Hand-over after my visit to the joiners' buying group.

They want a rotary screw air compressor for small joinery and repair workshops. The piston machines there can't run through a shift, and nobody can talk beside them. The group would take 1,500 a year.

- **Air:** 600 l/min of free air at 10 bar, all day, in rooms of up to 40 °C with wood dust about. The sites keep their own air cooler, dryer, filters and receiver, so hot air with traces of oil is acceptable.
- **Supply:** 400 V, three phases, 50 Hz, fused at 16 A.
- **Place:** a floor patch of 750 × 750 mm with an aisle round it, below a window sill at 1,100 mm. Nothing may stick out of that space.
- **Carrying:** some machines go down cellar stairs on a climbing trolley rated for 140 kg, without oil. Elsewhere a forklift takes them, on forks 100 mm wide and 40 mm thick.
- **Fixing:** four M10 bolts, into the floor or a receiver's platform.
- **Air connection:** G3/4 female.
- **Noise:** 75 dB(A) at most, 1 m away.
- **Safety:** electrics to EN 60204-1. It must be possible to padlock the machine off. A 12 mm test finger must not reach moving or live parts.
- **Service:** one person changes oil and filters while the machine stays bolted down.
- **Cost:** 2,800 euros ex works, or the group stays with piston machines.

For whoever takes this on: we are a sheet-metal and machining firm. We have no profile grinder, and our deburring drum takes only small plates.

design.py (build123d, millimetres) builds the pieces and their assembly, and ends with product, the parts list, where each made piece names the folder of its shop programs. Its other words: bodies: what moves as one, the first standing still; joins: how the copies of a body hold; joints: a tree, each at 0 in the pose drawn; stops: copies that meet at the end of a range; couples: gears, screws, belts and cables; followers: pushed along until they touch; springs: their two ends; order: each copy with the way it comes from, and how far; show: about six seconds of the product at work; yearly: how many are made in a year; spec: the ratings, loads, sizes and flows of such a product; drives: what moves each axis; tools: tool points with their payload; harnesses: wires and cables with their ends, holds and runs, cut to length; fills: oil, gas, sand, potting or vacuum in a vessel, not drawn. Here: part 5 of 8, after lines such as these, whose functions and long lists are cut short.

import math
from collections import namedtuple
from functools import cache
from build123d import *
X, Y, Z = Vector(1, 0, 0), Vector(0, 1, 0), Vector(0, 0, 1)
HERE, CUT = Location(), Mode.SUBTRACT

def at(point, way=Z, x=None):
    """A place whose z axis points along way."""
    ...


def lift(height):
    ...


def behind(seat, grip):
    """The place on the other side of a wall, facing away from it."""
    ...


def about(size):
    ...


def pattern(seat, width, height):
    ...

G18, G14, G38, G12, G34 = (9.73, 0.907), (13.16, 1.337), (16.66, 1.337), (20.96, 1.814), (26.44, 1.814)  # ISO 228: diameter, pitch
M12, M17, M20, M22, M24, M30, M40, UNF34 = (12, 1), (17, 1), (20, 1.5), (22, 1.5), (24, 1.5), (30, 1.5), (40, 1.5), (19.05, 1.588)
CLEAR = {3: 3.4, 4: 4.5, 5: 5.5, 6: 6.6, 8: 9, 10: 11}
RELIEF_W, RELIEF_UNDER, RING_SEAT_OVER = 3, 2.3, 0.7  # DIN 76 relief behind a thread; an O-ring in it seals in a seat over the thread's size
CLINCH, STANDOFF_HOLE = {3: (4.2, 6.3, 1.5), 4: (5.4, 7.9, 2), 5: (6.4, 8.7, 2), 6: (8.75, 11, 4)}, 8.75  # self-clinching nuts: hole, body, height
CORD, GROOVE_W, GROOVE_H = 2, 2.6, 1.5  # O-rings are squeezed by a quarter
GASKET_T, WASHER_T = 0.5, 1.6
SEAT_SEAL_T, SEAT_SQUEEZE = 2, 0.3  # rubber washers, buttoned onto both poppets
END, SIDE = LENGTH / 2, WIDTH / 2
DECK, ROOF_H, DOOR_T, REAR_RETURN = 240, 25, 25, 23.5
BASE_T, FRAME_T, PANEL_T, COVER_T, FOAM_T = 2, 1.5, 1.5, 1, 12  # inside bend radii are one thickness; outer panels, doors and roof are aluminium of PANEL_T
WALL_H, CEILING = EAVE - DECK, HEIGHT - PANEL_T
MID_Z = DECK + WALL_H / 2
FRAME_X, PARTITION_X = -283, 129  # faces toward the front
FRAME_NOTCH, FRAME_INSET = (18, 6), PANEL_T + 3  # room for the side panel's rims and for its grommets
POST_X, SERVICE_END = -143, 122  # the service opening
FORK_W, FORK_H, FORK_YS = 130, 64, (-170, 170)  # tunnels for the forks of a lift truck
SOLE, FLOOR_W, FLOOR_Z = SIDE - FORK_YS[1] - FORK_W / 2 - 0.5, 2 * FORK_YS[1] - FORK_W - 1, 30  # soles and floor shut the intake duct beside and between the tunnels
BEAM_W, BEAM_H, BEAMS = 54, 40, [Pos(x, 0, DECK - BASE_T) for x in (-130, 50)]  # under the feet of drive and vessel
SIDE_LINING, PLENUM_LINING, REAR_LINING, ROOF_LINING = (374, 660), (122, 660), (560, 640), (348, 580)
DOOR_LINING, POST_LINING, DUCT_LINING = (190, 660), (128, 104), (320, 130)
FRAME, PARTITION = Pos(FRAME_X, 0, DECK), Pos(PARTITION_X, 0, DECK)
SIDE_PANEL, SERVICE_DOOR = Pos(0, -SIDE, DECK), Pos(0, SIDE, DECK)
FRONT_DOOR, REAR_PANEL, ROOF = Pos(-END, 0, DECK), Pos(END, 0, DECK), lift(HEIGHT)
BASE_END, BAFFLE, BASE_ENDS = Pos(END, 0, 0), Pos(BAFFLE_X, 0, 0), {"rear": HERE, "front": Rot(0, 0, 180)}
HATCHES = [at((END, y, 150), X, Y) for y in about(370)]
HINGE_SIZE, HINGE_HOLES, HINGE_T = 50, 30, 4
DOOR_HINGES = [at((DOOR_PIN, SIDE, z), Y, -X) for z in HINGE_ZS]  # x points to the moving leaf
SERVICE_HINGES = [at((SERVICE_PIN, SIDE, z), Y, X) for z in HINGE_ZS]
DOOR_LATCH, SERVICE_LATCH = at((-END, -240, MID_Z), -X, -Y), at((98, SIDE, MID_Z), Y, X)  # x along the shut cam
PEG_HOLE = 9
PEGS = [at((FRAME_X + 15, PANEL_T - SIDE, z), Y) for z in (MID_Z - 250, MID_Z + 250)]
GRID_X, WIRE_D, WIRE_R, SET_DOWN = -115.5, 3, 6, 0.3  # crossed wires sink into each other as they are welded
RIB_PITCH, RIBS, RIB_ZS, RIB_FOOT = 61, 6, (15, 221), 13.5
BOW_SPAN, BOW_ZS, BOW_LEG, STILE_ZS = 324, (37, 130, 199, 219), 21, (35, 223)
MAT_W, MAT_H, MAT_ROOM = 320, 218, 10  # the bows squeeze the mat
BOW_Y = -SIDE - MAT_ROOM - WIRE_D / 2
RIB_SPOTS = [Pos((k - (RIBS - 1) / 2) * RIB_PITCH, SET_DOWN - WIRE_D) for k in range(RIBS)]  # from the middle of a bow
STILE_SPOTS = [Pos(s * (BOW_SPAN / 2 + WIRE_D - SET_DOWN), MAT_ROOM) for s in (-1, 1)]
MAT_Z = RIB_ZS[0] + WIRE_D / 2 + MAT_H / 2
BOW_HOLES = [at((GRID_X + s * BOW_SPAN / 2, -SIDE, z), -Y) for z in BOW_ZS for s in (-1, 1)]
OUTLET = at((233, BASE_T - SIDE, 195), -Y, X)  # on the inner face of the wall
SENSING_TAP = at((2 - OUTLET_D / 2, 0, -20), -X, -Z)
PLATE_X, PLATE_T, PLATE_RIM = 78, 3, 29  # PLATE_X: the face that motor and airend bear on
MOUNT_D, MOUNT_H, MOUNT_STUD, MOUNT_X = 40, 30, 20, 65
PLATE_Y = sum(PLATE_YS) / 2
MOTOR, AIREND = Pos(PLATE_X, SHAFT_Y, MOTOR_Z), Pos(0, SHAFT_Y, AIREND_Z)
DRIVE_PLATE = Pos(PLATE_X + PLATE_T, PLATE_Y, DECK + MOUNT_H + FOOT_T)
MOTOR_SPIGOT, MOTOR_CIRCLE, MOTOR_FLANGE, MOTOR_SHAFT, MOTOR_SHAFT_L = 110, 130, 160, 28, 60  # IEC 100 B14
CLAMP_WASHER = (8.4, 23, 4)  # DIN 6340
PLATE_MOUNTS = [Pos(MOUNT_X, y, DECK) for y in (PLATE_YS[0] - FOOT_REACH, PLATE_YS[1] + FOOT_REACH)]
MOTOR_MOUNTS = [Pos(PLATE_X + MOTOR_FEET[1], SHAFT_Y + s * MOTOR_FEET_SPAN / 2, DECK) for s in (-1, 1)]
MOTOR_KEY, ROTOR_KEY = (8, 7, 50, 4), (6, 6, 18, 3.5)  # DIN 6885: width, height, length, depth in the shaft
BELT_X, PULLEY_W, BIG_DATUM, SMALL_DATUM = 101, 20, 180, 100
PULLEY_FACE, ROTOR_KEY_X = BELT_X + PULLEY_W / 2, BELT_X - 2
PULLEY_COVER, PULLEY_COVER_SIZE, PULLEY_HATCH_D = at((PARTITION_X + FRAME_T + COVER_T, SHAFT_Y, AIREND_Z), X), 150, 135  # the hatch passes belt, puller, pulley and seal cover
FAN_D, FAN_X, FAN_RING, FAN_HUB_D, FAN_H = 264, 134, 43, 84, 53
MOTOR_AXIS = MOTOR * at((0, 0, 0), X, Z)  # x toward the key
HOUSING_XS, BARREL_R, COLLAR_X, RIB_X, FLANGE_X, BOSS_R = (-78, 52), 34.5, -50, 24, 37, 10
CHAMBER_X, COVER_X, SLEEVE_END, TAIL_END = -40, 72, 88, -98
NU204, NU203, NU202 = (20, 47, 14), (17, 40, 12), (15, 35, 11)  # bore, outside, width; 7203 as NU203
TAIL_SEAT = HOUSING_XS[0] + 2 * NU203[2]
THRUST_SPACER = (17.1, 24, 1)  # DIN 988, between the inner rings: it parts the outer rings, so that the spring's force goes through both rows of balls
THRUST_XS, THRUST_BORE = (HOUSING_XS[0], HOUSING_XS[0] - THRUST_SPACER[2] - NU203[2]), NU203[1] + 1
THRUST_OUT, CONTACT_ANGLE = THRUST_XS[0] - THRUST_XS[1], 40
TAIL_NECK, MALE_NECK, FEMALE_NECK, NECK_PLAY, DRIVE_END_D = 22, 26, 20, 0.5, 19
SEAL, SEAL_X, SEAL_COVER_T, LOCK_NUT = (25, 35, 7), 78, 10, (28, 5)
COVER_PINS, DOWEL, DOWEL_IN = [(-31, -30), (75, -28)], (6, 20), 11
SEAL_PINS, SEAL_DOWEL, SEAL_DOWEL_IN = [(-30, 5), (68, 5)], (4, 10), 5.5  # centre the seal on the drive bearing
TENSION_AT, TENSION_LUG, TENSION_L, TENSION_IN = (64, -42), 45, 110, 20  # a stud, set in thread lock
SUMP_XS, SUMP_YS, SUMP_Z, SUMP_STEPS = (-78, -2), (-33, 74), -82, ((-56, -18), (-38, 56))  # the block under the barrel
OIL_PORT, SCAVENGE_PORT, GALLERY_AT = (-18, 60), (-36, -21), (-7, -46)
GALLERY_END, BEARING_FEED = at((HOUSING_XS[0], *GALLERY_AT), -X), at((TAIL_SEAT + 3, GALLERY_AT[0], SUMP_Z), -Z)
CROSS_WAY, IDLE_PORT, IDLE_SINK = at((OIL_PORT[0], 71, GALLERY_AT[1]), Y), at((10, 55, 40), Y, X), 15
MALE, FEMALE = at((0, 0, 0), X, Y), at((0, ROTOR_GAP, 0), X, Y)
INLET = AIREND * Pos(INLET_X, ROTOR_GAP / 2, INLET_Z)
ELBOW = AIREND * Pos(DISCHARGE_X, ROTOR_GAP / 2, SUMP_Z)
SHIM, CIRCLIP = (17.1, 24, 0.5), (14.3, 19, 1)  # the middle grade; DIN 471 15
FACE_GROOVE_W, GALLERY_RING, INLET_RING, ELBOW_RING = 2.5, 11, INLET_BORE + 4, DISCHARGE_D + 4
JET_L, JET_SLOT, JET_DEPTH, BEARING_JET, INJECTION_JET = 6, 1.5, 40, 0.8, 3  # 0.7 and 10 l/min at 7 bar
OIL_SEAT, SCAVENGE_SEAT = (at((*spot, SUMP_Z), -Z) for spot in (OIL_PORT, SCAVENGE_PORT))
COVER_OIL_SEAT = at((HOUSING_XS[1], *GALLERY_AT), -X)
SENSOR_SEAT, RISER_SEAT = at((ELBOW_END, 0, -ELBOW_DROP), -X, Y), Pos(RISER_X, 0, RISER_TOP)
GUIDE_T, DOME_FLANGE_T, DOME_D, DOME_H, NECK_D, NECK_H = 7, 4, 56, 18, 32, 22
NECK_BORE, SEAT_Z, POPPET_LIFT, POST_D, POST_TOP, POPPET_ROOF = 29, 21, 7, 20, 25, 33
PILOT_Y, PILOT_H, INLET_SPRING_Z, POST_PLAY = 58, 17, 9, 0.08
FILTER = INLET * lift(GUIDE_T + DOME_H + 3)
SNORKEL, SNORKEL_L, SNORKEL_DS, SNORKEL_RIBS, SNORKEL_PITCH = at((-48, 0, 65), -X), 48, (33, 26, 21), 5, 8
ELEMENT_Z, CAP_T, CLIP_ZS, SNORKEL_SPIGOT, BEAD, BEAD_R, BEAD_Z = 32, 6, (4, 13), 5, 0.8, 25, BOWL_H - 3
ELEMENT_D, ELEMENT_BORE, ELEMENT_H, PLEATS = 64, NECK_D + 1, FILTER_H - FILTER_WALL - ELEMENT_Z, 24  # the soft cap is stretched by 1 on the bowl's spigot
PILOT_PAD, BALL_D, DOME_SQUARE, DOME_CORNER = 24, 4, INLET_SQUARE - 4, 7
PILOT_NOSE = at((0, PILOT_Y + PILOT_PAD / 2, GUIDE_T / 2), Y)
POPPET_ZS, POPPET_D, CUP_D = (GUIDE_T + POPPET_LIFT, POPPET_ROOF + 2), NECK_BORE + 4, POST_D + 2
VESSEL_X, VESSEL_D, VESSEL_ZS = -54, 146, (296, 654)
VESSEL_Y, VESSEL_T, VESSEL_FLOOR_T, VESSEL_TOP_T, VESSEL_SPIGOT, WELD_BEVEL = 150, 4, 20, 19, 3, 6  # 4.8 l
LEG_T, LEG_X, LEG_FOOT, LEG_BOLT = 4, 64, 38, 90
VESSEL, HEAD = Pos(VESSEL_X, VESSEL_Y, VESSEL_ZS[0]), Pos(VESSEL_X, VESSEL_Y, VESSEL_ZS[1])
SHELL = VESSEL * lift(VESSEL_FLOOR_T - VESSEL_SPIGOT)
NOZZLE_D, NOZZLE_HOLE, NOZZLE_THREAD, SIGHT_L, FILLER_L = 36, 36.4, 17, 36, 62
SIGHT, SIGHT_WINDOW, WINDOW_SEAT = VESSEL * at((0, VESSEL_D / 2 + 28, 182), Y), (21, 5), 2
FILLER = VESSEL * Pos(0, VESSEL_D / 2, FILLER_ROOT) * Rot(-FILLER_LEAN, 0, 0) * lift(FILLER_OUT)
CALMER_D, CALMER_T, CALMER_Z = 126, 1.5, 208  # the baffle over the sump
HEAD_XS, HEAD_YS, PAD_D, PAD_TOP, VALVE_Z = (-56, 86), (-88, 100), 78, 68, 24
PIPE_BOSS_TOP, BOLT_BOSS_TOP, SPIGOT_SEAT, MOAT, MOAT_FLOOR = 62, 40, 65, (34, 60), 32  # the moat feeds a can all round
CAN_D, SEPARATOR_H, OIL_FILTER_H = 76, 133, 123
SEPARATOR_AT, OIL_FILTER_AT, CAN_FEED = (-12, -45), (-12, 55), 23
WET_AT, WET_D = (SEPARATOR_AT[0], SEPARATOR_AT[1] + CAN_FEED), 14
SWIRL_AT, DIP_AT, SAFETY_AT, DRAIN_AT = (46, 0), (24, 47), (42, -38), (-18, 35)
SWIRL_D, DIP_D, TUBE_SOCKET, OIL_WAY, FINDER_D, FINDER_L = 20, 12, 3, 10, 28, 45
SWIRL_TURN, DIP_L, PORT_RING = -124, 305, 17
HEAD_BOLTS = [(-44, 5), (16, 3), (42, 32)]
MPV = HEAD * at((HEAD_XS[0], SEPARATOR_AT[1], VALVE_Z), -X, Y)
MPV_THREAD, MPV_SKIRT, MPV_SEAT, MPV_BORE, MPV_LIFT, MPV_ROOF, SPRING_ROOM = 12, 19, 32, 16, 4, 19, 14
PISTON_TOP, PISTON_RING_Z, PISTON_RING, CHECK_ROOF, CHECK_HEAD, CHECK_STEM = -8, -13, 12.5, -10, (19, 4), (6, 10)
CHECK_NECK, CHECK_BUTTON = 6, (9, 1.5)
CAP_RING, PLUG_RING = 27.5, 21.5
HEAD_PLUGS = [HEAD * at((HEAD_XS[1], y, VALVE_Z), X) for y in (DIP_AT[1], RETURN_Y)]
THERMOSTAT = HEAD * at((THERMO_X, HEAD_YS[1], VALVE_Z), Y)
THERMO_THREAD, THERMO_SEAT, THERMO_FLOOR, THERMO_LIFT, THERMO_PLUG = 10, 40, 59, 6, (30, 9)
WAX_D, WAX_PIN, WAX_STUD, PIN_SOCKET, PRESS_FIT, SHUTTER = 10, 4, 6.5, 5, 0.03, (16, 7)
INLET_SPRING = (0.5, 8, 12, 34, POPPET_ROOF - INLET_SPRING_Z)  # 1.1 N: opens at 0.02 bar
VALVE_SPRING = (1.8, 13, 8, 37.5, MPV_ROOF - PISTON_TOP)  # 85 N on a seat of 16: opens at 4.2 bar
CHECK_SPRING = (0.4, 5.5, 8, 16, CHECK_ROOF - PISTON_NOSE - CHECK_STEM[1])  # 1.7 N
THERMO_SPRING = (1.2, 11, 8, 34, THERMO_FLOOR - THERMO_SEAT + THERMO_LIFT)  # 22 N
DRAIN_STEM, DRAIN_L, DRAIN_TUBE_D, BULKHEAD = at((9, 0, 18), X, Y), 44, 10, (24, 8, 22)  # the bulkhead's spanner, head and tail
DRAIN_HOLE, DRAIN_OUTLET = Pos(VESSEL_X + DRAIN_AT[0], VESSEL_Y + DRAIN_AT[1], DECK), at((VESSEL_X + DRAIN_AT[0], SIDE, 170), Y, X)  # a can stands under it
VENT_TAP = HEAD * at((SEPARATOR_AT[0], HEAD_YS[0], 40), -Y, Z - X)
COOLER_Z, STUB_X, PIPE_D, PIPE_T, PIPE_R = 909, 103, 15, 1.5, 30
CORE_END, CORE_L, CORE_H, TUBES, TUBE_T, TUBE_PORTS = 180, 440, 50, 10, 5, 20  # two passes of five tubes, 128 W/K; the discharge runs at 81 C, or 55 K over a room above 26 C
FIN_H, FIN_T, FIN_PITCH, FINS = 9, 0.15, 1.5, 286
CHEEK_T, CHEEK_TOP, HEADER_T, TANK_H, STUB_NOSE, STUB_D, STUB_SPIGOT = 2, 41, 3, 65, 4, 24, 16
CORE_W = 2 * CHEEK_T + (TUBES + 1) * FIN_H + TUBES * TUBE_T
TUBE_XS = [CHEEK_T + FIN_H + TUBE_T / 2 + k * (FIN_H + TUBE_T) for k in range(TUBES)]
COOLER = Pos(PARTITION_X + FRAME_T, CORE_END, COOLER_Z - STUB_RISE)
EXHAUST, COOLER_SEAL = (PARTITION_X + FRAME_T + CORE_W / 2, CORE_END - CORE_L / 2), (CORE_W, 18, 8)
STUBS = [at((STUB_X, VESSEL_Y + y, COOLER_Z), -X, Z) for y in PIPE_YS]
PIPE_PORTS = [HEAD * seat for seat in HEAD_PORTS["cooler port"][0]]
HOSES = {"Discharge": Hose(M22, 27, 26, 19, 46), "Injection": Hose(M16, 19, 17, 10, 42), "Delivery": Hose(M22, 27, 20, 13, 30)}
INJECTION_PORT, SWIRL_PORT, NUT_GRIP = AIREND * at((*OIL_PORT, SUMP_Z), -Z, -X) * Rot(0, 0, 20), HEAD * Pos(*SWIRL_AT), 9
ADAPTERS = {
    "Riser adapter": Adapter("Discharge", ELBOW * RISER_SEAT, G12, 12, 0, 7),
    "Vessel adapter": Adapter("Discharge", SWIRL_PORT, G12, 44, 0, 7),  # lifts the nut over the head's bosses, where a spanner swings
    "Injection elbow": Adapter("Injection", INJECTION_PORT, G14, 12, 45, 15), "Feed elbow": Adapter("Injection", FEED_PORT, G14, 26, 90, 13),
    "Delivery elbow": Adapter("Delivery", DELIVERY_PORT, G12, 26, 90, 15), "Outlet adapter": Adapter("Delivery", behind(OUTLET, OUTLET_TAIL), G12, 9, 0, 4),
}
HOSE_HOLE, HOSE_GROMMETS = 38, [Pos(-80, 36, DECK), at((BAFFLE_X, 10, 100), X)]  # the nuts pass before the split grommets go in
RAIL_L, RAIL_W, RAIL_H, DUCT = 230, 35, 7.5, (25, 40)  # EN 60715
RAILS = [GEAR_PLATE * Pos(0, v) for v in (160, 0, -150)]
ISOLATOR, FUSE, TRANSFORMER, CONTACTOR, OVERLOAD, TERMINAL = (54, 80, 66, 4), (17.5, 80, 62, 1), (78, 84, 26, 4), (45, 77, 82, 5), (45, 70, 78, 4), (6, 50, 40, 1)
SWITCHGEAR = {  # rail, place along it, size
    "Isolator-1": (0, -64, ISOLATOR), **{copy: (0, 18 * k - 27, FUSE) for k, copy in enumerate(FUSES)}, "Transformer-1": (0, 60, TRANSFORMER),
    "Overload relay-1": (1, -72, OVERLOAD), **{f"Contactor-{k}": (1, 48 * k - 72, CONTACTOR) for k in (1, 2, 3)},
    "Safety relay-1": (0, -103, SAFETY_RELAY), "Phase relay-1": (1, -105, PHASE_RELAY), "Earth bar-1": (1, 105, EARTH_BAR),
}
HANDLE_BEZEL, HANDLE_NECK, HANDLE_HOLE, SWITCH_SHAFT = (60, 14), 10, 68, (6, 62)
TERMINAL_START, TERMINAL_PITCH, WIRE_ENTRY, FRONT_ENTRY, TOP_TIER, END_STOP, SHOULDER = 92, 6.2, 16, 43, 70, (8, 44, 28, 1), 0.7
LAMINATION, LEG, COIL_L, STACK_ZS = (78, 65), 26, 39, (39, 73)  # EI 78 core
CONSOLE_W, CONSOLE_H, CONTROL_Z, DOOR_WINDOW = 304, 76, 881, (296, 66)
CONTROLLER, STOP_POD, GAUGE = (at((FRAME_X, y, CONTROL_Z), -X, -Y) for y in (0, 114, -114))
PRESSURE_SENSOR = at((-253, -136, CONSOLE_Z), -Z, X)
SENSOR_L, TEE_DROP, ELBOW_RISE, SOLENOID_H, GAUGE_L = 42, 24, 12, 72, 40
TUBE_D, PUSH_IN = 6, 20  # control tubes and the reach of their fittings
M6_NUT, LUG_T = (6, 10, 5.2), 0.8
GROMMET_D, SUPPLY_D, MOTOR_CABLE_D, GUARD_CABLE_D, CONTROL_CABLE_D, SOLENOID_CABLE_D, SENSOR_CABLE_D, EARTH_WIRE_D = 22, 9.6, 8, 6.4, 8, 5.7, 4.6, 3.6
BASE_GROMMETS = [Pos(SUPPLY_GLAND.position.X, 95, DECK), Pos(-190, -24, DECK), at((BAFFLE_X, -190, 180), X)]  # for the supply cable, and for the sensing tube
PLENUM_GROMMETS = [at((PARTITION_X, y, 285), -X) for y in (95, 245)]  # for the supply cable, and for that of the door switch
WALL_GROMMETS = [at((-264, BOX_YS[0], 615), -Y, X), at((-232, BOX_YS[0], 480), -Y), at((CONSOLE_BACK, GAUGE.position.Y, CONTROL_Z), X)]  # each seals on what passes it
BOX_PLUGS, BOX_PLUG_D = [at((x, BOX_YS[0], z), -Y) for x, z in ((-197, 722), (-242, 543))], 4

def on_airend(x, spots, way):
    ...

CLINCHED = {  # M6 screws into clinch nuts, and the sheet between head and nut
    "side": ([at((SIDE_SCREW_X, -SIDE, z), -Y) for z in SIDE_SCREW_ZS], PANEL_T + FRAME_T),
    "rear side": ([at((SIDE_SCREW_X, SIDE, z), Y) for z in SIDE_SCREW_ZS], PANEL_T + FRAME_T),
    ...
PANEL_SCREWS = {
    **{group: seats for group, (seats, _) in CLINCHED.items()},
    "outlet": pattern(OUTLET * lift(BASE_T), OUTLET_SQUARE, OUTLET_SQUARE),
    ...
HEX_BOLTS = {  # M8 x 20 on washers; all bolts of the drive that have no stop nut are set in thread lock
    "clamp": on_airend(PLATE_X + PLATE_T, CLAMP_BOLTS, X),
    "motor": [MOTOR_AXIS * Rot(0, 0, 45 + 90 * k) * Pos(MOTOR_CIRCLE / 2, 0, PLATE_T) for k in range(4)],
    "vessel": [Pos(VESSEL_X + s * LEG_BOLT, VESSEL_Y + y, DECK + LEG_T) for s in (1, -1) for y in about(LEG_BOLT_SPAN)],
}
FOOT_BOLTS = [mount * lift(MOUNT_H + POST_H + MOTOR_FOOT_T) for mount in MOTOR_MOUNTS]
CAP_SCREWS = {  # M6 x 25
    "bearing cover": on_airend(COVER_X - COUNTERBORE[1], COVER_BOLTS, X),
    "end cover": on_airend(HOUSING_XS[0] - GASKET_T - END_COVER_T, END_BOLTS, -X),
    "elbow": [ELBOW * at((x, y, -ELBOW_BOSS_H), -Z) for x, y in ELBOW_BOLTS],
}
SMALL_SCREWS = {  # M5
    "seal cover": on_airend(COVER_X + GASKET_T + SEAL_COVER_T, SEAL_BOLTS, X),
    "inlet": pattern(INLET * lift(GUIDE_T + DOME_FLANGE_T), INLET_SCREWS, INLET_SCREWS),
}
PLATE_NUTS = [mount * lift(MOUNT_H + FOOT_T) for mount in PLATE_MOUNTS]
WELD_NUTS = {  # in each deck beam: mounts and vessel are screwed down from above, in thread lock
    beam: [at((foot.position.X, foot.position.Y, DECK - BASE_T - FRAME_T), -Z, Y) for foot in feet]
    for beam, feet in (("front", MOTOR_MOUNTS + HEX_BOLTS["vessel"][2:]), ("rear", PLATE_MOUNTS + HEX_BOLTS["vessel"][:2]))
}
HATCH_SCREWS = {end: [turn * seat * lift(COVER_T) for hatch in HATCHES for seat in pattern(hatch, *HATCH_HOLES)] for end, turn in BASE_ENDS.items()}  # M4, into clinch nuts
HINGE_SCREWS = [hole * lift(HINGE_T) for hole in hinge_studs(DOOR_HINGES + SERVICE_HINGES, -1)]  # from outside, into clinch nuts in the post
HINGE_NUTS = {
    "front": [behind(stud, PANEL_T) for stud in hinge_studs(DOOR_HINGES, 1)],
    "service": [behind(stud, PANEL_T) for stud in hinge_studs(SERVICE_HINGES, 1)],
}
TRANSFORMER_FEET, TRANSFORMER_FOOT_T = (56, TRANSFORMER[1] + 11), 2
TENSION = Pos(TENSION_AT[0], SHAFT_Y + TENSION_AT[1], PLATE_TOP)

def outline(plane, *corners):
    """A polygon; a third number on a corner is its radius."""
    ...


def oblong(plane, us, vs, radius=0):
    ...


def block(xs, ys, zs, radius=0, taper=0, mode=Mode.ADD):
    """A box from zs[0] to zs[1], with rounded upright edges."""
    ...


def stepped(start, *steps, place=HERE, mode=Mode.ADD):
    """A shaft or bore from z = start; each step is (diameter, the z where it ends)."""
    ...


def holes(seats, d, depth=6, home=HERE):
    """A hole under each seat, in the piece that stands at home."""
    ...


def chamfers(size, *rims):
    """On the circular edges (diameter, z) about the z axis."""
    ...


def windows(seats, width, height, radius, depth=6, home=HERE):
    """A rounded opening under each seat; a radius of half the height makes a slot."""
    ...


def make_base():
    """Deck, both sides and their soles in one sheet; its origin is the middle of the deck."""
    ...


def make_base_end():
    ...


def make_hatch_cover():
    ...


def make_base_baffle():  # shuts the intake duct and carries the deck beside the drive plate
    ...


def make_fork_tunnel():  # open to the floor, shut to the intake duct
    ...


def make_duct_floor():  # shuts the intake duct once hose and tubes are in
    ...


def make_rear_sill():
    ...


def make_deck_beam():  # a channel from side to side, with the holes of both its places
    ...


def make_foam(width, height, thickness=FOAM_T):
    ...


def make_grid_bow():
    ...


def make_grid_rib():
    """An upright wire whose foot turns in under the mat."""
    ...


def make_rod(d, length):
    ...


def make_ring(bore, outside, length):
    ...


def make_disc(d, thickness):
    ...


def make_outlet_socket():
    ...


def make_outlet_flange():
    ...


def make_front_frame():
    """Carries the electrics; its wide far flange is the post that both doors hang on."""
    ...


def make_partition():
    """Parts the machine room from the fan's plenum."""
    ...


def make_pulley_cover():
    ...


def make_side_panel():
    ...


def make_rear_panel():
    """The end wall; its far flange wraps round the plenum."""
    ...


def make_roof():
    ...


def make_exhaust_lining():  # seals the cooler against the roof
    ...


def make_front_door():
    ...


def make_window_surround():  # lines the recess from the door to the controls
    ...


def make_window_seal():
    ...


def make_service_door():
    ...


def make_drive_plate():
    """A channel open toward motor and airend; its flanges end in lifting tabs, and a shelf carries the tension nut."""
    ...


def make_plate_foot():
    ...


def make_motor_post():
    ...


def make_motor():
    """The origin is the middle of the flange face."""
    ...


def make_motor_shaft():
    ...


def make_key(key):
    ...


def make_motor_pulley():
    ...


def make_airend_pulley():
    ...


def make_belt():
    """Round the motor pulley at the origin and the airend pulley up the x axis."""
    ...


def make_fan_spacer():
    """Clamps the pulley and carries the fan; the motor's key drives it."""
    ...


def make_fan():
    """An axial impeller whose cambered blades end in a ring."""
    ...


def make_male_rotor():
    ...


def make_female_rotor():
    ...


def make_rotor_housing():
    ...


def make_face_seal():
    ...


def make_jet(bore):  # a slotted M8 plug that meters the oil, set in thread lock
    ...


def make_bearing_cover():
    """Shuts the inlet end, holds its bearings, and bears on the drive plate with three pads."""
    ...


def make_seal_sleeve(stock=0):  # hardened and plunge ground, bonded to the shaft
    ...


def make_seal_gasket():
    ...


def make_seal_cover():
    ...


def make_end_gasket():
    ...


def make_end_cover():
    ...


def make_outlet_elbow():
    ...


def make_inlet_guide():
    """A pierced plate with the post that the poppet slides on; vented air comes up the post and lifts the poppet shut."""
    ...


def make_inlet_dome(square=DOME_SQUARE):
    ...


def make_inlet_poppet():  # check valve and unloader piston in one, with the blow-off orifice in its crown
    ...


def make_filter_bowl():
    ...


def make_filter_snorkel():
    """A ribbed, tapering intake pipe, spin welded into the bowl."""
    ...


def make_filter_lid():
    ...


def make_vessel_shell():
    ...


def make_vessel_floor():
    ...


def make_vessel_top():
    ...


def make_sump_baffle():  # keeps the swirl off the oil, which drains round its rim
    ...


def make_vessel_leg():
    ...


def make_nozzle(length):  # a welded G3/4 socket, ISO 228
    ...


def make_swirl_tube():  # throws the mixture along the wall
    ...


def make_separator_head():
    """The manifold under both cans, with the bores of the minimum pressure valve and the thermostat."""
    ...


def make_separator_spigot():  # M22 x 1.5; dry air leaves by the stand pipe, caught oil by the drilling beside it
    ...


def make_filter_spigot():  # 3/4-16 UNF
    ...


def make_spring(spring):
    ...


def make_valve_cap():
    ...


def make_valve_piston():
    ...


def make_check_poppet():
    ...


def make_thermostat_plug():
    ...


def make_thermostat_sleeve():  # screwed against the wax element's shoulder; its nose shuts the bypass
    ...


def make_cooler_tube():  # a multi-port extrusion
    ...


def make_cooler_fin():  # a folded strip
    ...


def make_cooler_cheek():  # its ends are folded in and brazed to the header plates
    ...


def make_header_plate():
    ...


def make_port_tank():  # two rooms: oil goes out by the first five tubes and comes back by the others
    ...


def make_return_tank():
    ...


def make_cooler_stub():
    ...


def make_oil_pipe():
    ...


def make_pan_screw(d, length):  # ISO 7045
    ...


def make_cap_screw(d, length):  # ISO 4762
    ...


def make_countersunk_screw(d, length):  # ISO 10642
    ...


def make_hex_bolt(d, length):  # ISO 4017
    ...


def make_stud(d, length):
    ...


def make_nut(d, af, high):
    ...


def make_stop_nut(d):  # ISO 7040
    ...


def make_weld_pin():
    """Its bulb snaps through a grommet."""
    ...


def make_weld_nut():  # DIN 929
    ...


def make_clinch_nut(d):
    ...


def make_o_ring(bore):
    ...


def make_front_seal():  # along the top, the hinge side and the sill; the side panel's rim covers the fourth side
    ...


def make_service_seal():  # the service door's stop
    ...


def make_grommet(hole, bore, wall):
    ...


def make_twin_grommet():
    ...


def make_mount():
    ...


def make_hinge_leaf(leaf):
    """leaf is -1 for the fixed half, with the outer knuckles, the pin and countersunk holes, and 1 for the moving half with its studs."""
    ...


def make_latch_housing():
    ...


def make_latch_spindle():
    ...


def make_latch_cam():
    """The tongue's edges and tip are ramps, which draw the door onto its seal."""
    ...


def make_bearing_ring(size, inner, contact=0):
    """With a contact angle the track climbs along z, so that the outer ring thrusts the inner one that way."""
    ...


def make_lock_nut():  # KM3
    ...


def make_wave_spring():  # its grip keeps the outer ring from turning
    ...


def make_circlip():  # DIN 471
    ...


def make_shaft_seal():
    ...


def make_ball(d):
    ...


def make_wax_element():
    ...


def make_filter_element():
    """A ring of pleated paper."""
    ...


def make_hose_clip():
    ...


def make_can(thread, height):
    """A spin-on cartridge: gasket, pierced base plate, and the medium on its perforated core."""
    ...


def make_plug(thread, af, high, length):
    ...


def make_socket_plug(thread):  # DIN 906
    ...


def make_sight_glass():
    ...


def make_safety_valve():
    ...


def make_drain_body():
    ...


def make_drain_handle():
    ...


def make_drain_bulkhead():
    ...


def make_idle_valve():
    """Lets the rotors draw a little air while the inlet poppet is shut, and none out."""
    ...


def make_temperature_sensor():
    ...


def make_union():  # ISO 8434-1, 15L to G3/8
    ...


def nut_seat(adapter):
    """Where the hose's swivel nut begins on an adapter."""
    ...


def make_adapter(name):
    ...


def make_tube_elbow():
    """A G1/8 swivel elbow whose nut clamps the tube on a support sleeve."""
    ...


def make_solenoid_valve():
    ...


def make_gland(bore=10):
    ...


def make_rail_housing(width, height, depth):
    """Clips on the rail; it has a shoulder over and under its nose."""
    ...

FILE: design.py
def make_rail_unit(size):
    """A housing with a row of terminal screws in each shoulder."""
    width, height, depth, poles = size
    well = min(3.5, width / 3)
    with BuildPart() as part:
        add(make_rail_housing(width, height, depth))
        with Locations(lift(SHOULDER * depth)), GridLocations(width / poles, height - 2 * well - 3, poles, 2):
            Cylinder(well, 4, mode=CUT)
            Box(0.8, 1.6 * well, 6, mode=CUT)
    return part.part


def make_isolator():
    depth = ISOLATOR[2]
    with BuildPart() as part:
        add(make_rail_unit(ISOLATOR))
        stepped(depth, (42, depth + 3))
        stepped(depth + 3, (8.1, depth - 3), (12.1, depth - 6), mode=CUT)
    return part.part


def make_isolator_shaft():
    square, length = SWITCH_SHAFT
    with BuildPart() as part:
        stepped(-6, (12, -3.1), (8, 3.1), (16, 14))
        block(about(square), about(square), (14, length))
    return part.part


def make_handle_bezel():
    d, high = HANDLE_BEZEL
    with BuildPart() as part:
        stepped(-HANDLE_NECK, (M22[0], 0), (d, high))
        chamfers(1.5, (d, high))
        holes([lift(high)], 14.1, high + HANDLE_NECK)
    return part.part


def make_isolator_knob():
    high, socket = HANDLE_BEZEL[1], about(SWITCH_SHAFT[0] + 0.1)
    with BuildPart() as part:
        stepped(-HANDLE_NECK - 2, (18, -HANDLE_NECK - 0.05), (14, high + 0.05), (50, high + 4))
        block(about(12), about(48), (high + 4, high + 20), 5, 3)
        block(socket, socket, (-HANDLE_NECK - 2, 8), mode=CUT)
        holes([at((6, y, high + 12), X) for y in (-13, 0, 13)], 8, 12)  # for padlocks
    return part.part


def make_fuse_holder():
    width, _, depth, _ = FUSE
    with BuildPart() as part:
        add(make_rail_unit(FUSE))
        extrude(outline(Plane.YZ, (-19, depth), (15, depth), (19, depth + 8, 1), (10, depth + 3), (-19, depth + 3, 2)), width / 2 - 2, both=True)  # the tilting carrier
    return part.part


def make_contactor():
    width, _, depth, _ = CONTACTOR
    with BuildPart() as part:
        add(make_rail_unit(CONTACTOR))
        windows([lift(depth)], 26, 12, 1, 4)
        block(about(10), about(7), (depth - 4, depth))  # the contact carrier
        block(about(28), (9, 19), (depth, depth + 4), 1)  # the varistor across the coil
        with Locations(lift(depth / 3)), GridLocations(width, 6, 2, 7):  # vents beside the coil
            Box(2, 2, depth / 3, mode=CUT)
    return part.part


def make_overload_relay():
    depth = OVERLOAD[2]
    with BuildPart() as part:
        add(make_rail_unit(OVERLOAD))
        for spot, d, high in (((-9, 0), 16, 2), ((12, 9), 8, 5), ((12, -9), 8, 3)):  # current dial, reset and test buttons
            stepped(depth, (d, depth + high), place=Pos(*spot))
        windows([Pos(-9, 0, depth + 2)], 10, 1.2, 0.6, 1.5)
    return part.part


def make_transformer():
    """A laminated core on a terminal base, which straddles the rail on four screwed feet."""
    (width, height), window = LAMINATION, LEG / 2
    with BuildPart() as part:
        add(make_rail_unit(TRANSFORMER))
        block(about(width), about(height), STACK_ZS, 1)
        for s in (-1, 1):
            block(sorted((s * window, s * LEG)), about(COIL_L), STACK_ZS, mode=CUT)
        for bolt in pattern(HERE, width - window, height - window):
            stepped(5, (9, STACK_ZS[0]), (7, STACK_ZS[1] + 3), place=bolt)
        for foot in pattern(lift(TRANSFORMER_FOOT_T - RAIL_H), *TRANSFORMER_FEET):
            x, y, top = foot.position
            root, heel, toe = (math.copysign(v, y) for v in (RAIL_W, TRANSFORMER[1] / 2, abs(y) + 5))
            extrude(outline(Plane.YZ.offset(x), (root, -RAIL_H), (toe, -RAIL_H), (toe, top), (heel, top), (heel, 0), (root, 0)), 7, both=True)
            holes([foot], CLEAR[4])
    return part.part


def make_transformer_coil():
    """Primary and secondary, side by side on one bobbin."""
    (low, high), build = STACK_ZS, LEG / 2 - 0.5
    with BuildPart() as part:
        extrude(oblong(Plane.XZ, about(LEG + 2 * build - 3), (low - build + 1.5, high + build - 1.5), build - 2), COIL_L / 2, both=True)
        for y in (0.5 - COIL_L / 2, 0, COIL_L / 2 - 0.5):
            extrude(oblong(Plane.XZ.offset(y), about(LEG + 2 * build), (low - build, high + build), 3), 0.5, both=True)
        block(about(LEG), about(COIL_L), STACK_ZS, mode=CUT)
    return part.part


# ---------------------------------------------------------------- places


def every(table):
    return [seat for seats in table.values() for seat in seats]


def on_rail(copy):
    rail, along, _ = SWITCHGEAR[copy]
    return RAILS[rail] * Pos(along, 0, RAIL_H)


MALE_AXIS, FEMALE_AXIS = AIREND * MALE, AIREND * FEMALE
ROTOR_AXES = (MALE_AXIS, FEMALE_AXIS)
THRUST_BEARINGS = [*(behind(axis * lift(THRUST_XS[0]), -NU203[2]) for axis in ROTOR_AXES), *(axis * lift(THRUST_XS[1]) for axis in ROTOR_AXES)]
IN_GROOVE = lift(-GROOVE_H / 2)
FAN = MOTOR_AXIS * lift(FAN_X - PLATE_X)
SENSOR_PORT = ELBOW * SENSOR_SEAT
HOSE_ENDS = {hose: [adapter.port * nut_seat(adapter) for adapter in ADAPTERS.values() if adapter.hose == hose] for hose in HOSES}
RETURN_TAP = AIREND * at((*SCAVENGE_PORT, SUMP_Z), -Z, -X)
TUBE_ELBOWS = [RETURN_TAP, VENT_TAP, OUTLET * SENSING_TAP]
SOLENOID, TEE = INLET * Pos(0, PILOT_Y, PILOT_H), PRESSURE_SENSOR * lift(SENSOR_L)
DRAIN = VESSEL * at((*DRAIN_AT, 0), -Z, -X)
SIDE_FACE, DUCT_WALL = PANEL_T - SIDE, at((-80, SIDE - BASE_T, DUCT_LINING[1] / 2 + 10), -Y, X)
BOW_CLIPS = [behind(seat, BASE_T) for seat in BOW_HOLES[:2] + BOW_HOLES[-2:]]
ISOLATOR_SHAFT = on_rail("Isolator-1") * lift(ISOLATOR[2])

if __name__ == "__main__":
    base_end, bow, rib, stile = make_base_end(), make_grid_bow(), make_grid_rib(), make_rod(WIRE_D, STILE_ZS[1] - STILE_ZS[0])
    panel_screw, clinch_nut, hinge_screw = make_pan_screw(6, 12), make_clinch_nut(6), make_countersunk_screw(5, 10)
    fixed_leaf, moving_leaf, gland, gland_nut = make_hinge_leaf(-1), make_hinge_leaf(1), make_gland(), make_nut(M20[0], 26, 5)
    m5_nut, m6_nut, m8_nut, m12_nut = make_stop_nut(5), make_nut(*M6_NUT), make_stop_nut(8), make_nut(12, 18, 6)
    hex_bolt, washer, cap_screw, small_screw = make_hex_bolt(8, 20), make_ring(8.4, 16, WASHER_T), make_cap_screw(6, 25), make_cap_screw(5, 20)
    inner_203, outer_203 = make_bearing_ring(NU203, True), make_bearing_ring(NU203, False)
    tube, fin, union, tube_elbow = make_cooler_tube(), make_cooler_fin(), make_union(), make_tube_elbow()
    contactor, fuse, terminal = make_contactor(), make_fuse_holder(), make_rail_unit(TERMINAL)
    latches = (DOOR_LATCH, SERVICE_LATCH)
    assembly = Compound(children=[
        lift(DECK) * make_base(),  # Base-1
        *[turn * BASE_END * base_end for turn in BASE_ENDS.values()],  # Base end
        *[turn * hatch * make_hatch_cover() for turn in BASE_ENDS.values() for hatch in HATCHES],  # Hatch cover
        *[seat * make_pan_screw(4, 8) for seat in every(HATCH_SCREWS)],  # Hatch screw
        *[behind(seat, COVER_T + FRAME_T) * make_clinch_nut(4) for seat in every(HATCH_SCREWS)],  # Hatch nut
        BAFFLE * make_base_baffle(),  # Base baffle-1
        *[Pos(0, y, FORK_H) * make_fork_tunnel() for y in FORK_YS],  # Fork tunnel
        *[beam * make_deck_beam() for beam in BEAMS],  # Deck beam
        *[seat * make_weld_nut() for seat in every(WELD_NUTS)],  # Weld nut
        lift(FLOOR_Z) * make_duct_floor(),  # Duct floor-1
        REAR_PANEL * make_rear_sill(),  # Rear sill-1
        DUCT_WALL * make_foam(*DUCT_LINING),  # Duct lining-1
        at((GRID_X, -SIDE, MAT_Z), -Y, X) * make_foam(MAT_W, MAT_H),  # Intake mat-1
        *[Pos(GRID_X, BOW_Y, z) * bow for z in BOW_ZS],  # Grid bow
        *[Pos(GRID_X, BOW_Y, RIB_ZS[0]) * spot * rib for spot in RIB_SPOTS],  # Grid rib
        *[Pos(GRID_X, BOW_Y, STILE_ZS[0]) * spot * stile for spot in STILE_SPOTS],  # Grid stile
        *[seat * make_ring(WIRE_D, 9.7, 1.3) for seat in BOW_CLIPS],  # Push-on clip
        OUTLET * make_outlet_socket(),  # Outlet socket-1
        OUTLET * make_outlet_flange(),  # Outlet flange-1
        BASE_GROMMETS[0] * make_grommet(GROMMET_D, SUPPLY_D, BASE_T),  # Supply grommet-1
        *[seat * make_grommet(GROMMET_D, TUBE_D, BASE_T) for seat in BASE_GROMMETS[1:]],  # Base grommet
        *[seat * make_grommet(HOSE_HOLE, HOSES["Delivery"].d, BASE_T) for seat in HOSE_GROMMETS],  # Hose grommet
        DRAIN_HOLE * make_grommet(GROMMET_D, DRAIN_TUBE_D, BASE_T),  # Drain grommet-1
        DRAIN_OUTLET * make_drain_bulkhead(),  # Drain bulkhead-1
        behind(DRAIN_OUTLET, BASE_T) * make_nut(M20[0], BULKHEAD[0], 4),  # Bulkhead nut-1
        DRAIN_OUTLET * lift(BULKHEAD[1]) * make_plug(G14, 17, 6, 8),  # Drain plug-1

        FRAME * make_front_frame(),  # Front frame-1
        PARTITION * make_partition(),  # Partition-1
        PULLEY_COVER * make_pulley_cover(),  # Pulley cover-1
        SIDE_PANEL * make_side_panel(),  # Side panel-1
        REAR_PANEL * make_rear_panel(),  # Rear panel-1
        ROOF * make_roof(),  # Roof-1
        *[seat * lift(-PANEL_T - ROOF_H) * make_ring(6, STANDOFF_HOLE, ROOF_H) for seat in PANEL_SCREWS["roof rear"]],  # Roof standoff
        FRONT_DOOR * make_front_door(),  # Front door-1
        at((PANEL_T - END, 0, CONTROL_Z), X, Y) * make_window_surround(),  # Window surround-1
        CONTROLLER * make_window_seal(),  # Window seal-1
        SERVICE_DOOR * make_service_door(),  # Service door-1
        FRAME * make_front_seal(),  # Front door seal-1
        PARTITION * make_service_seal(),  # Service door seal-1
        at((-63, SIDE_FACE, MID_Z), Y, X) * make_foam(*SIDE_LINING),  # Side lining-1
        *[at((223, s * SIDE_FACE, MID_Z), Y * s, X) * make_foam(*PLENUM_LINING) for s in (1, -1)],  # Plenum lining
        at((END - PANEL_T, 0, MID_Z), -X, Y) * make_foam(*REAR_LINING),  # Rear lining-1
        at((-76, 0, CEILING), -Z, X) * make_foam(*ROOF_LINING),  # Roof lining-1
        Pos(*EXHAUST, CEILING - FOAM_T) * make_exhaust_lining(),  # Exhaust lining-1
        at((-19, -SIDE_FACE, MID_Z), -Y, X) * make_foam(*DOOR_LINING),  # Door lining-1
        at(((FRAME_X + POST_X) / 2, SIDE - FRAME_T, 872), -Y, X) * make_foam(*POST_LINING),  # Post lining-1
        *[peg * make_weld_pin() for peg in PEGS],  # Panel peg
        *[behind(peg, PANEL_T - FRAME_INSET) * make_grommet(PEG_HOLE, 6, FRAME_T) for peg in PEGS],  # Peg grommet
        *[hinge * fixed_leaf for hinge in DOOR_HINGES + SERVICE_HINGES],  # Hinge fixed leaf
        *[hinge * moving_leaf for hinge in DOOR_HINGES + SERVICE_HINGES],  # Hinge moving leaf
        *[latch * make_latch_housing() for latch in latches],  # Latch housing
        *[latch * make_latch_spindle() for latch in latches],  # Latch spindle
        *[latch * make_latch_cam() for latch in latches],  # Latch cam
        *[behind(latch, PANEL_T) * make_nut(M22[0], 27, 4) for latch in latches],  # Latch nut
        *[seat * m5_nut for seat in every(HINGE_NUTS)],  # Hinge nut
        *[seat * hinge_screw for seat in HINGE_SCREWS],  # Hinge screw
        *[behind(seat, HINGE_T + FRAME_T) * make_clinch_nut(5) for seat in HINGE_SCREWS],  # Post nut
        *[seat * panel_screw for seat in every(PANEL_SCREWS)],  # Panel screw
        *[behind(seat, grip) * clinch_nut for seats, grip in CLINCHED.values() for seat in seats],  # Clinch nut
        WALL_GROMMETS[0] * make_twin_grommet(),  # Twin grommet-1
        WALL_GROMMETS[1] * make_grommet(GROMMET_D, SENSOR_CABLE_D, FRAME_T),  # Sensor grommet-1
        WALL_GROMMETS[2] * make_grommet(GROMMET_D, TUBE_D, FRAME_T),  # Console grommet-1
        PLENUM_GROMMETS[0] * make_grommet(GROMMET_D, SUPPLY_D, FRAME_T),  # Large plenum grommet-1
        PLENUM_GROMMETS[1] * make_grommet(GROMMET_D, GUARD_CABLE_D, FRAME_T),  # Small plenum grommet-1
        *[seat * make_grommet(BOX_PLUG_D, 0, FRAME_T) for seat in BOX_PLUGS],  # Blind grommet

        *[place * make_mount() for place in PLATE_MOUNTS + MOTOR_MOUNTS],  # Rubber mount
        *[place * lift(MOUNT_H) * make_motor_post() for place in MOTOR_MOUNTS],  # Motor post
        Pos(MOUNT_X, PLATE_Y, DECK + MOUNT_H) * make_plate_foot(),  # Plate foot-1
        DRIVE_PLATE * make_drive_plate(),  # Drive plate-1
        MOTOR * make_motor(),  # Motor case-1
        MOTOR_AXIS * make_motor_shaft(),  # Motor shaft-1

        MOTOR_AXIS * Pos(MOTOR_SHAFT / 2 - MOTOR_KEY[3], 0, MOTOR_SHAFT_L / 2) * make_key(MOTOR_KEY),  # Motor key-1
        MOTOR_AXIS * lift(BELT_X - PLATE_X) * make_motor_pulley(),  # Motor pulley-1
        MOTOR_AXIS * lift(BELT_X - PLATE_X) * make_belt(),  # Belt-1
        MOTOR_AXIS * lift(PULLEY_FACE - PLATE_X) * make_fan_spacer(),  # Fan spacer-1
        FAN * make_fan(),  # Fan-1
        FAN * lift(FAN_H) * make_ring(10.5, 30, 2.5),  # Fan washer-1
        FAN * lift(FAN_H + 2.5) * make_hex_bolt(10, 70),  # Fan bolt-1
        MALE_AXIS * Pos(DRIVE_END_D / 2 - ROTOR_KEY[3], 0, ROTOR_KEY_X) * make_key(ROTOR_KEY),  # Rotor key-1
        MALE_AXIS * lift(BELT_X) * make_airend_pulley(),  # Airend pulley-1
        *[seat * make_ring(*CLAMP_WASHER) for seat in (MALE_AXIS * lift(PULLEY_FACE), *FOOT_BOLTS)],  # Large washer
        MALE_AXIS * lift(PULLEY_FACE + CLAMP_WASHER[2]) * hex_bolt,  # Pulley bolt-1
        *[seat * lift(CLAMP_WASHER[2]) * make_hex_bolt(8, 25) for seat in FOOT_BOLTS],  # Foot bolt
        *[seat * washer for seat in every(HEX_BOLTS)],  # Washer
        *[seat * lift(WASHER_T) * hex_bolt for seat in every(HEX_BOLTS)],  # Hex bolt
        *[seat * m8_nut for seat in PLATE_NUTS],  # Nut M8
        AIREND * Pos(*TENSION_AT, TENSION_LUG - TENSION_IN + TENSION_L) * make_stud(8, TENSION_L),  # Tension stud-1
        TENSION * m8_nut,  # Tension nut-1

        AIREND * make_rotor_housing(),  # Rotor housing-1
        MALE_AXIS * make_male_rotor(),  # Male rotor-1
        FEMALE_AXIS * make_female_rotor(),  # Female rotor-1
        AIREND * make_bearing_cover(),  # Bearing cover-1
        *[seat * make_rod(*DOWEL) for seat in on_airend(HOUSING_XS[1] - DOWEL_IN, COVER_PINS, X)],  # Dowel
        *[seat * make_rod(*SEAL_DOWEL) for seat in on_airend(COVER_X - SEAL_DOWEL_IN, SEAL_PINS, X)],  # Seal dowel
        AIREND * Pos(HOUSING_XS[1] - GROOVE_H / 2, 0) * make_face_seal(),  # Face seal-1
        AIREND * behind(COVER_OIL_SEAT, 0) * IN_GROOVE * make_o_ring(GALLERY_RING),  # Gallery O-ring-1
        AIREND * OIL_SEAT * lift(-JET_DEPTH) * make_jet(INJECTION_JET),  # Injection jet-1
        *[AIREND * seat * make_jet(BEARING_JET) for seat in (BEARING_FEED * lift(-JET_DEPTH), COVER_OIL_SEAT * lift(-1))],  # Bearing jet
        *[axis * lift(TAIL_SEAT - NU203[2]) * make_ring(*SHIM) for axis in ROTOR_AXES],  # Rotor shim
        *[behind(axis, -THRUST_XS[0]) * make_ring(*THRUST_SPACER) for axis in ROTOR_AXES],  # Thrust spacer
        FEMALE_AXIS * lift(COVER_X) * make_circlip(),  # Circlip-1
        MALE_AXIS * lift(COVER_X - NU204[2]) * make_bearing_ring(NU204, True),  # Drive bearing inner-1
        MALE_AXIS * lift(COVER_X - NU204[2]) * make_bearing_ring(NU204, False),  # Drive bearing outer-1
        FEMALE_AXIS * lift(COVER_X - NU202[2]) * make_bearing_ring(NU202, True),  # Idler bearing inner-1
        FEMALE_AXIS * lift(COVER_X - NU202[2]) * make_bearing_ring(NU202, False),  # Idler bearing outer-1
        *[axis * lift(TAIL_SEAT - NU203[2] + SHIM[2]) * inner_203 for axis in ROTOR_AXES],  # Radial bearing inner
        *[axis * lift(TAIL_SEAT - NU203[2]) * outer_203 for axis in ROTOR_AXES],  # Radial bearing outer
        *[place * make_bearing_ring(NU203, True, CONTACT_ANGLE) for place in THRUST_BEARINGS],  # Thrust bearing inner
        *[place * make_bearing_ring(NU203, False, CONTACT_ANGLE) for place in THRUST_BEARINGS],  # Thrust bearing outer
        *[behind(axis, -THRUST_XS[1]) * make_lock_nut() for axis in ROTOR_AXES],  # Lock nut
        *[behind(axis, -THRUST_XS[1]) * make_wave_spring() for axis in ROTOR_AXES],  # Wave spring
        MALE_AXIS * lift(COVER_X) * make_seal_sleeve(),  # Seal sleeve-1
        MALE_AXIS * lift(SEAL_X) * make_shaft_seal(),  # Shaft seal-1
        AIREND * Pos(COVER_X, 0) * make_seal_gasket(),  # Seal gasket-1
        AIREND * Pos(COVER_X + GASKET_T, 0) * make_seal_cover(),  # Seal cover-1
        AIREND * Pos(HOUSING_XS[0], 0) * make_end_gasket(),  # End gasket-1
        AIREND * Pos(HOUSING_XS[0] - GASKET_T, 0) * make_end_cover(),  # End cover-1
        *[AIREND * seat * make_socket_plug(G18) for seat in (GALLERY_END, BEARING_FEED, CROSS_WAY)],  # Gallery plug
        AIREND * IDLE_PORT * make_idle_valve(),  # Idle valve-1
        ELBOW * make_outlet_elbow(),  # Outlet elbow-1
        ELBOW * IN_GROOVE * make_o_ring(ELBOW_RING),  # Elbow O-ring-1
        SENSOR_PORT * make_temperature_sensor(),  # Temperature sensor-1
        *[seat * cap_screw for seat in every(CAP_SCREWS)],  # Cap screw
        *[seat * small_screw for seat in SMALL_SCREWS["seal cover"]],  # Seal cover screw
        *[seat * small_screw for seat in SMALL_SCREWS["inlet"]],  # Inlet screw

        INLET * make_inlet_guide(),  # Inlet guide-1
        INLET * PILOT_NOSE * lift(-BALL_D) * make_ball(BALL_D),  # Sealing ball-1
        INLET * lift(GUIDE_T) * make_inlet_dome(),  # Inlet dome-1
        *[seat * IN_GROOVE * make_o_ring(INLET_RING) for seat in (INLET, behind(INLET, -GUIDE_T))],  # Inlet O-ring
        INLET * make_inlet_poppet(),  # Inlet poppet-1
        INLET * lift(SEAT_Z + SEAT_SQUEEZE - SEAT_SEAL_T) * make_ring(CUP_D, POPPET_D, SEAT_SEAL_T),  # Inlet seal-1
        INLET * lift(INLET_SPRING_Z) * make_spring(INLET_SPRING),  # Inlet spring-1
        SOLENOID * make_solenoid_valve(),  # Solenoid valve-1
        FILTER * make_filter_bowl(),  # Filter bowl-1
        FILTER * SNORKEL * make_filter_snorkel(),  # Filter snorkel-1
        FILTER * make_filter_lid(),  # Filter lid-1
        FILTER * lift(ELEMENT_Z) * make_ring(ELEMENT_BORE, ELEMENT_D, CAP_T),  # Element open cap-1
        FILTER * lift(ELEMENT_Z + CAP_T) * make_filter_element(),  # Filter element-1
        FILTER * lift(ELEMENT_Z + ELEMENT_H - CAP_T) * make_disc(ELEMENT_D, CAP_T),  # Element closed cap-1
        FILTER * lift(CLIP_ZS[0]) * make_hose_clip(),  # Hose clip-1

        SHELL * make_vessel_shell(),  # Vessel shell-1
        VESSEL * make_vessel_floor(),  # Vessel floor-1
        HEAD * make_vessel_top(),  # Vessel top-1
        *[Pos(VESSEL_X, VESSEL_Y, DECK) * Rot(0, 0, turn) * Pos(LEG_X, 0) * make_vessel_leg() for turn in (0, 180)],  # Vessel leg
        SIGHT * make_nozzle(SIGHT_L),  # Sight socket-1
        FILLER * make_nozzle(FILLER_L),  # Filler neck-1
        SWIRL_PORT * lift(TUBE_SOCKET - VESSEL_TOP_T) * Rot(0, 0, SWIRL_TURN) * make_swirl_tube(),  # Swirl tube-1
        HEAD * Pos(*DIP_AT, TUBE_SOCKET - VESSEL_TOP_T - DIP_L) * make_ring(DIP_D - 2 * PIPE_T, DIP_D, DIP_L),  # Dip tube-1
        HEAD * Pos(*WET_AT, TUBE_SOCKET - VESSEL_TOP_T - FINDER_L) * make_ring(FINDER_D - 2 * PIPE_T, FINDER_D, FINDER_L),  # Vortex finder-1
        VESSEL * lift(CALMER_Z) * make_sump_baffle(),  # Sump baffle-1
        SIGHT * make_sight_glass(),  # Sight glass-1
        SIGHT * lift(WINDOW_SEAT) * make_disc(*SIGHT_WINDOW),  # Sight window-1
        FILLER * make_plug(G34, 32, 10, 12),  # Filler plug-1
        HEAD * Pos(*SAFETY_AT) * make_safety_valve(),  # Safety valve-1
        DRAIN * make_drain_body(),  # Drain valve-1
        DRAIN * DRAIN_STEM * make_drain_handle(),  # Drain handle-1
        HEAD * make_separator_head(),  # Separator head-1
        *[HEAD * Pos(*spot) * IN_GROOVE * make_o_ring(PORT_RING) for spot in (WET_AT, DIP_AT)],  # Port O-ring
        *[HEAD * Pos(*bolt, BOLT_BOSS_TOP) * make_cap_screw(8, 50) for bolt in HEAD_BOLTS],  # Head screw
        *[seat * make_socket_plug(G14) for seat in HEAD_PLUGS],  # Head plug
        HEAD * Pos(*SEPARATOR_AT, PAD_TOP) * make_separator_spigot(),  # Separator spigot-1
        HEAD * Pos(*OIL_FILTER_AT, PAD_TOP) * make_filter_spigot(),  # Filter spigot-1
        HEAD * Pos(*SEPARATOR_AT, PAD_TOP) * make_can(M22, SEPARATOR_H),  # Oil separator-1
        HEAD * Pos(*OIL_FILTER_AT, PAD_TOP) * make_can(UNF34, OIL_FILTER_H),  # Oil filter-1
        MPV * make_valve_cap(),  # Valve cap-1
        MPV * lift(-RELIEF_W / 2) * make_o_ring(CAP_RING),  # Cap O-ring-1
        MPV * make_valve_piston(),  # Valve piston-1
        MPV * lift(PISTON_RING_Z) * make_o_ring(PISTON_RING),  # Piston O-ring-1
        MPV * lift(PISTON_TOP) * make_spring(VALVE_SPRING),  # Valve spring-1
        MPV * lift(-MPV_SEAT) * make_check_poppet(),  # Check poppet-1
        MPV * lift(-MPV_SEAT - SEAT_SQUEEZE) * make_ring(CHECK_NECK, CHECK_HEAD[0], SEAT_SEAL_T),  # Check seal-1
        MPV * lift(CHECK_ROOF - CHECK_SPRING[-1]) * make_spring(CHECK_SPRING),  # Check spring-1
        THERMOSTAT * make_thermostat_plug(),  # Thermostat plug-1
        THERMOSTAT * lift(-RELIEF_W / 2) * make_o_ring(PLUG_RING),  # Plug O-ring-1
        THERMOSTAT * lift(THERMO_LIFT - THERMO_SEAT) * make_thermostat_sleeve(),  # Thermostat sleeve-1
        THERMOSTAT * lift(-THERMO_THREAD) * make_wax_element(),  # Wax element-1
        THERMOSTAT * lift(-THERMO_THREAD - 12) * make_rod(WAX_PIN, 12 + PIN_SOCKET),  # Wax pin-1
        THERMOSTAT * lift(-THERMO_FLOOR) * make_spring(THERMO_SPRING),  # Thermostat spring-1

        *[COOLER * Pos(x, 0) * tube for x in TUBE_XS],  # Cooler tube
        *[COOLER * at((CHEEK_T + k * (FIN_H + TUBE_T), -(CORE_L + (FINS - 1) * FIN_PITCH) / 2, -CORE_H / 2), X, Y) * fin for k in range(TUBES + 1)],  # Cooler fin
        *[COOLER * side * make_cooler_cheek() for side in (HERE, Pos(CORE_W, -CORE_L) * Rot(0, 0, 180))],  # Cooler cheek
        *[COOLER * Pos(0, y) * make_header_plate() for y in (0, -CORE_L - HEADER_T)],  # Header plate
        COOLER * Pos(0, HEADER_T) * make_port_tank(),  # Port tank-1
        COOLER * Pos(0, -CORE_L - HEADER_T) * Rot(180, 0, 0) * make_return_tank(),  # Return tank-1
        *[stub * make_cooler_stub() for stub in STUBS],  # Cooler stub
        *[COOLER * Pos(CORE_W / 2, y, TANK_H / 2) * make_foam(*COOLER_SEAL) for y in (10, -CORE_L - 10)],  # Cooler seal
        *[behind(seat, FRAME_T + CHEEK_T) * make_stop_nut(6) for seat in PANEL_SCREWS["cooler"]],  # Cooler nut
        *[port * union for port in PIPE_PORTS + STUBS],  # Pipe union
        *[port * make_oil_pipe() for port in PIPE_PORTS],  # Oil pipe
        ADAPTERS["Riser adapter"].port * make_adapter("Riser adapter"),  # Riser adapter-1
        ADAPTERS["Vessel adapter"].port * make_adapter("Vessel adapter"),  # Vessel adapter-1
        ADAPTERS["Injection elbow"].port * make_adapter("Injection elbow"),  # Injection elbow-1
        ADAPTERS["Feed elbow"].port * make_adapter("Feed elbow"),  # Feed elbow-1
        ADAPTERS["Delivery elbow"].port * make_adapter("Delivery elbow"),  # Delivery elbow-1
        ADAPTERS["Outlet adapter"].port * make_adapter("Outlet adapter"),  # Outlet adapter-1
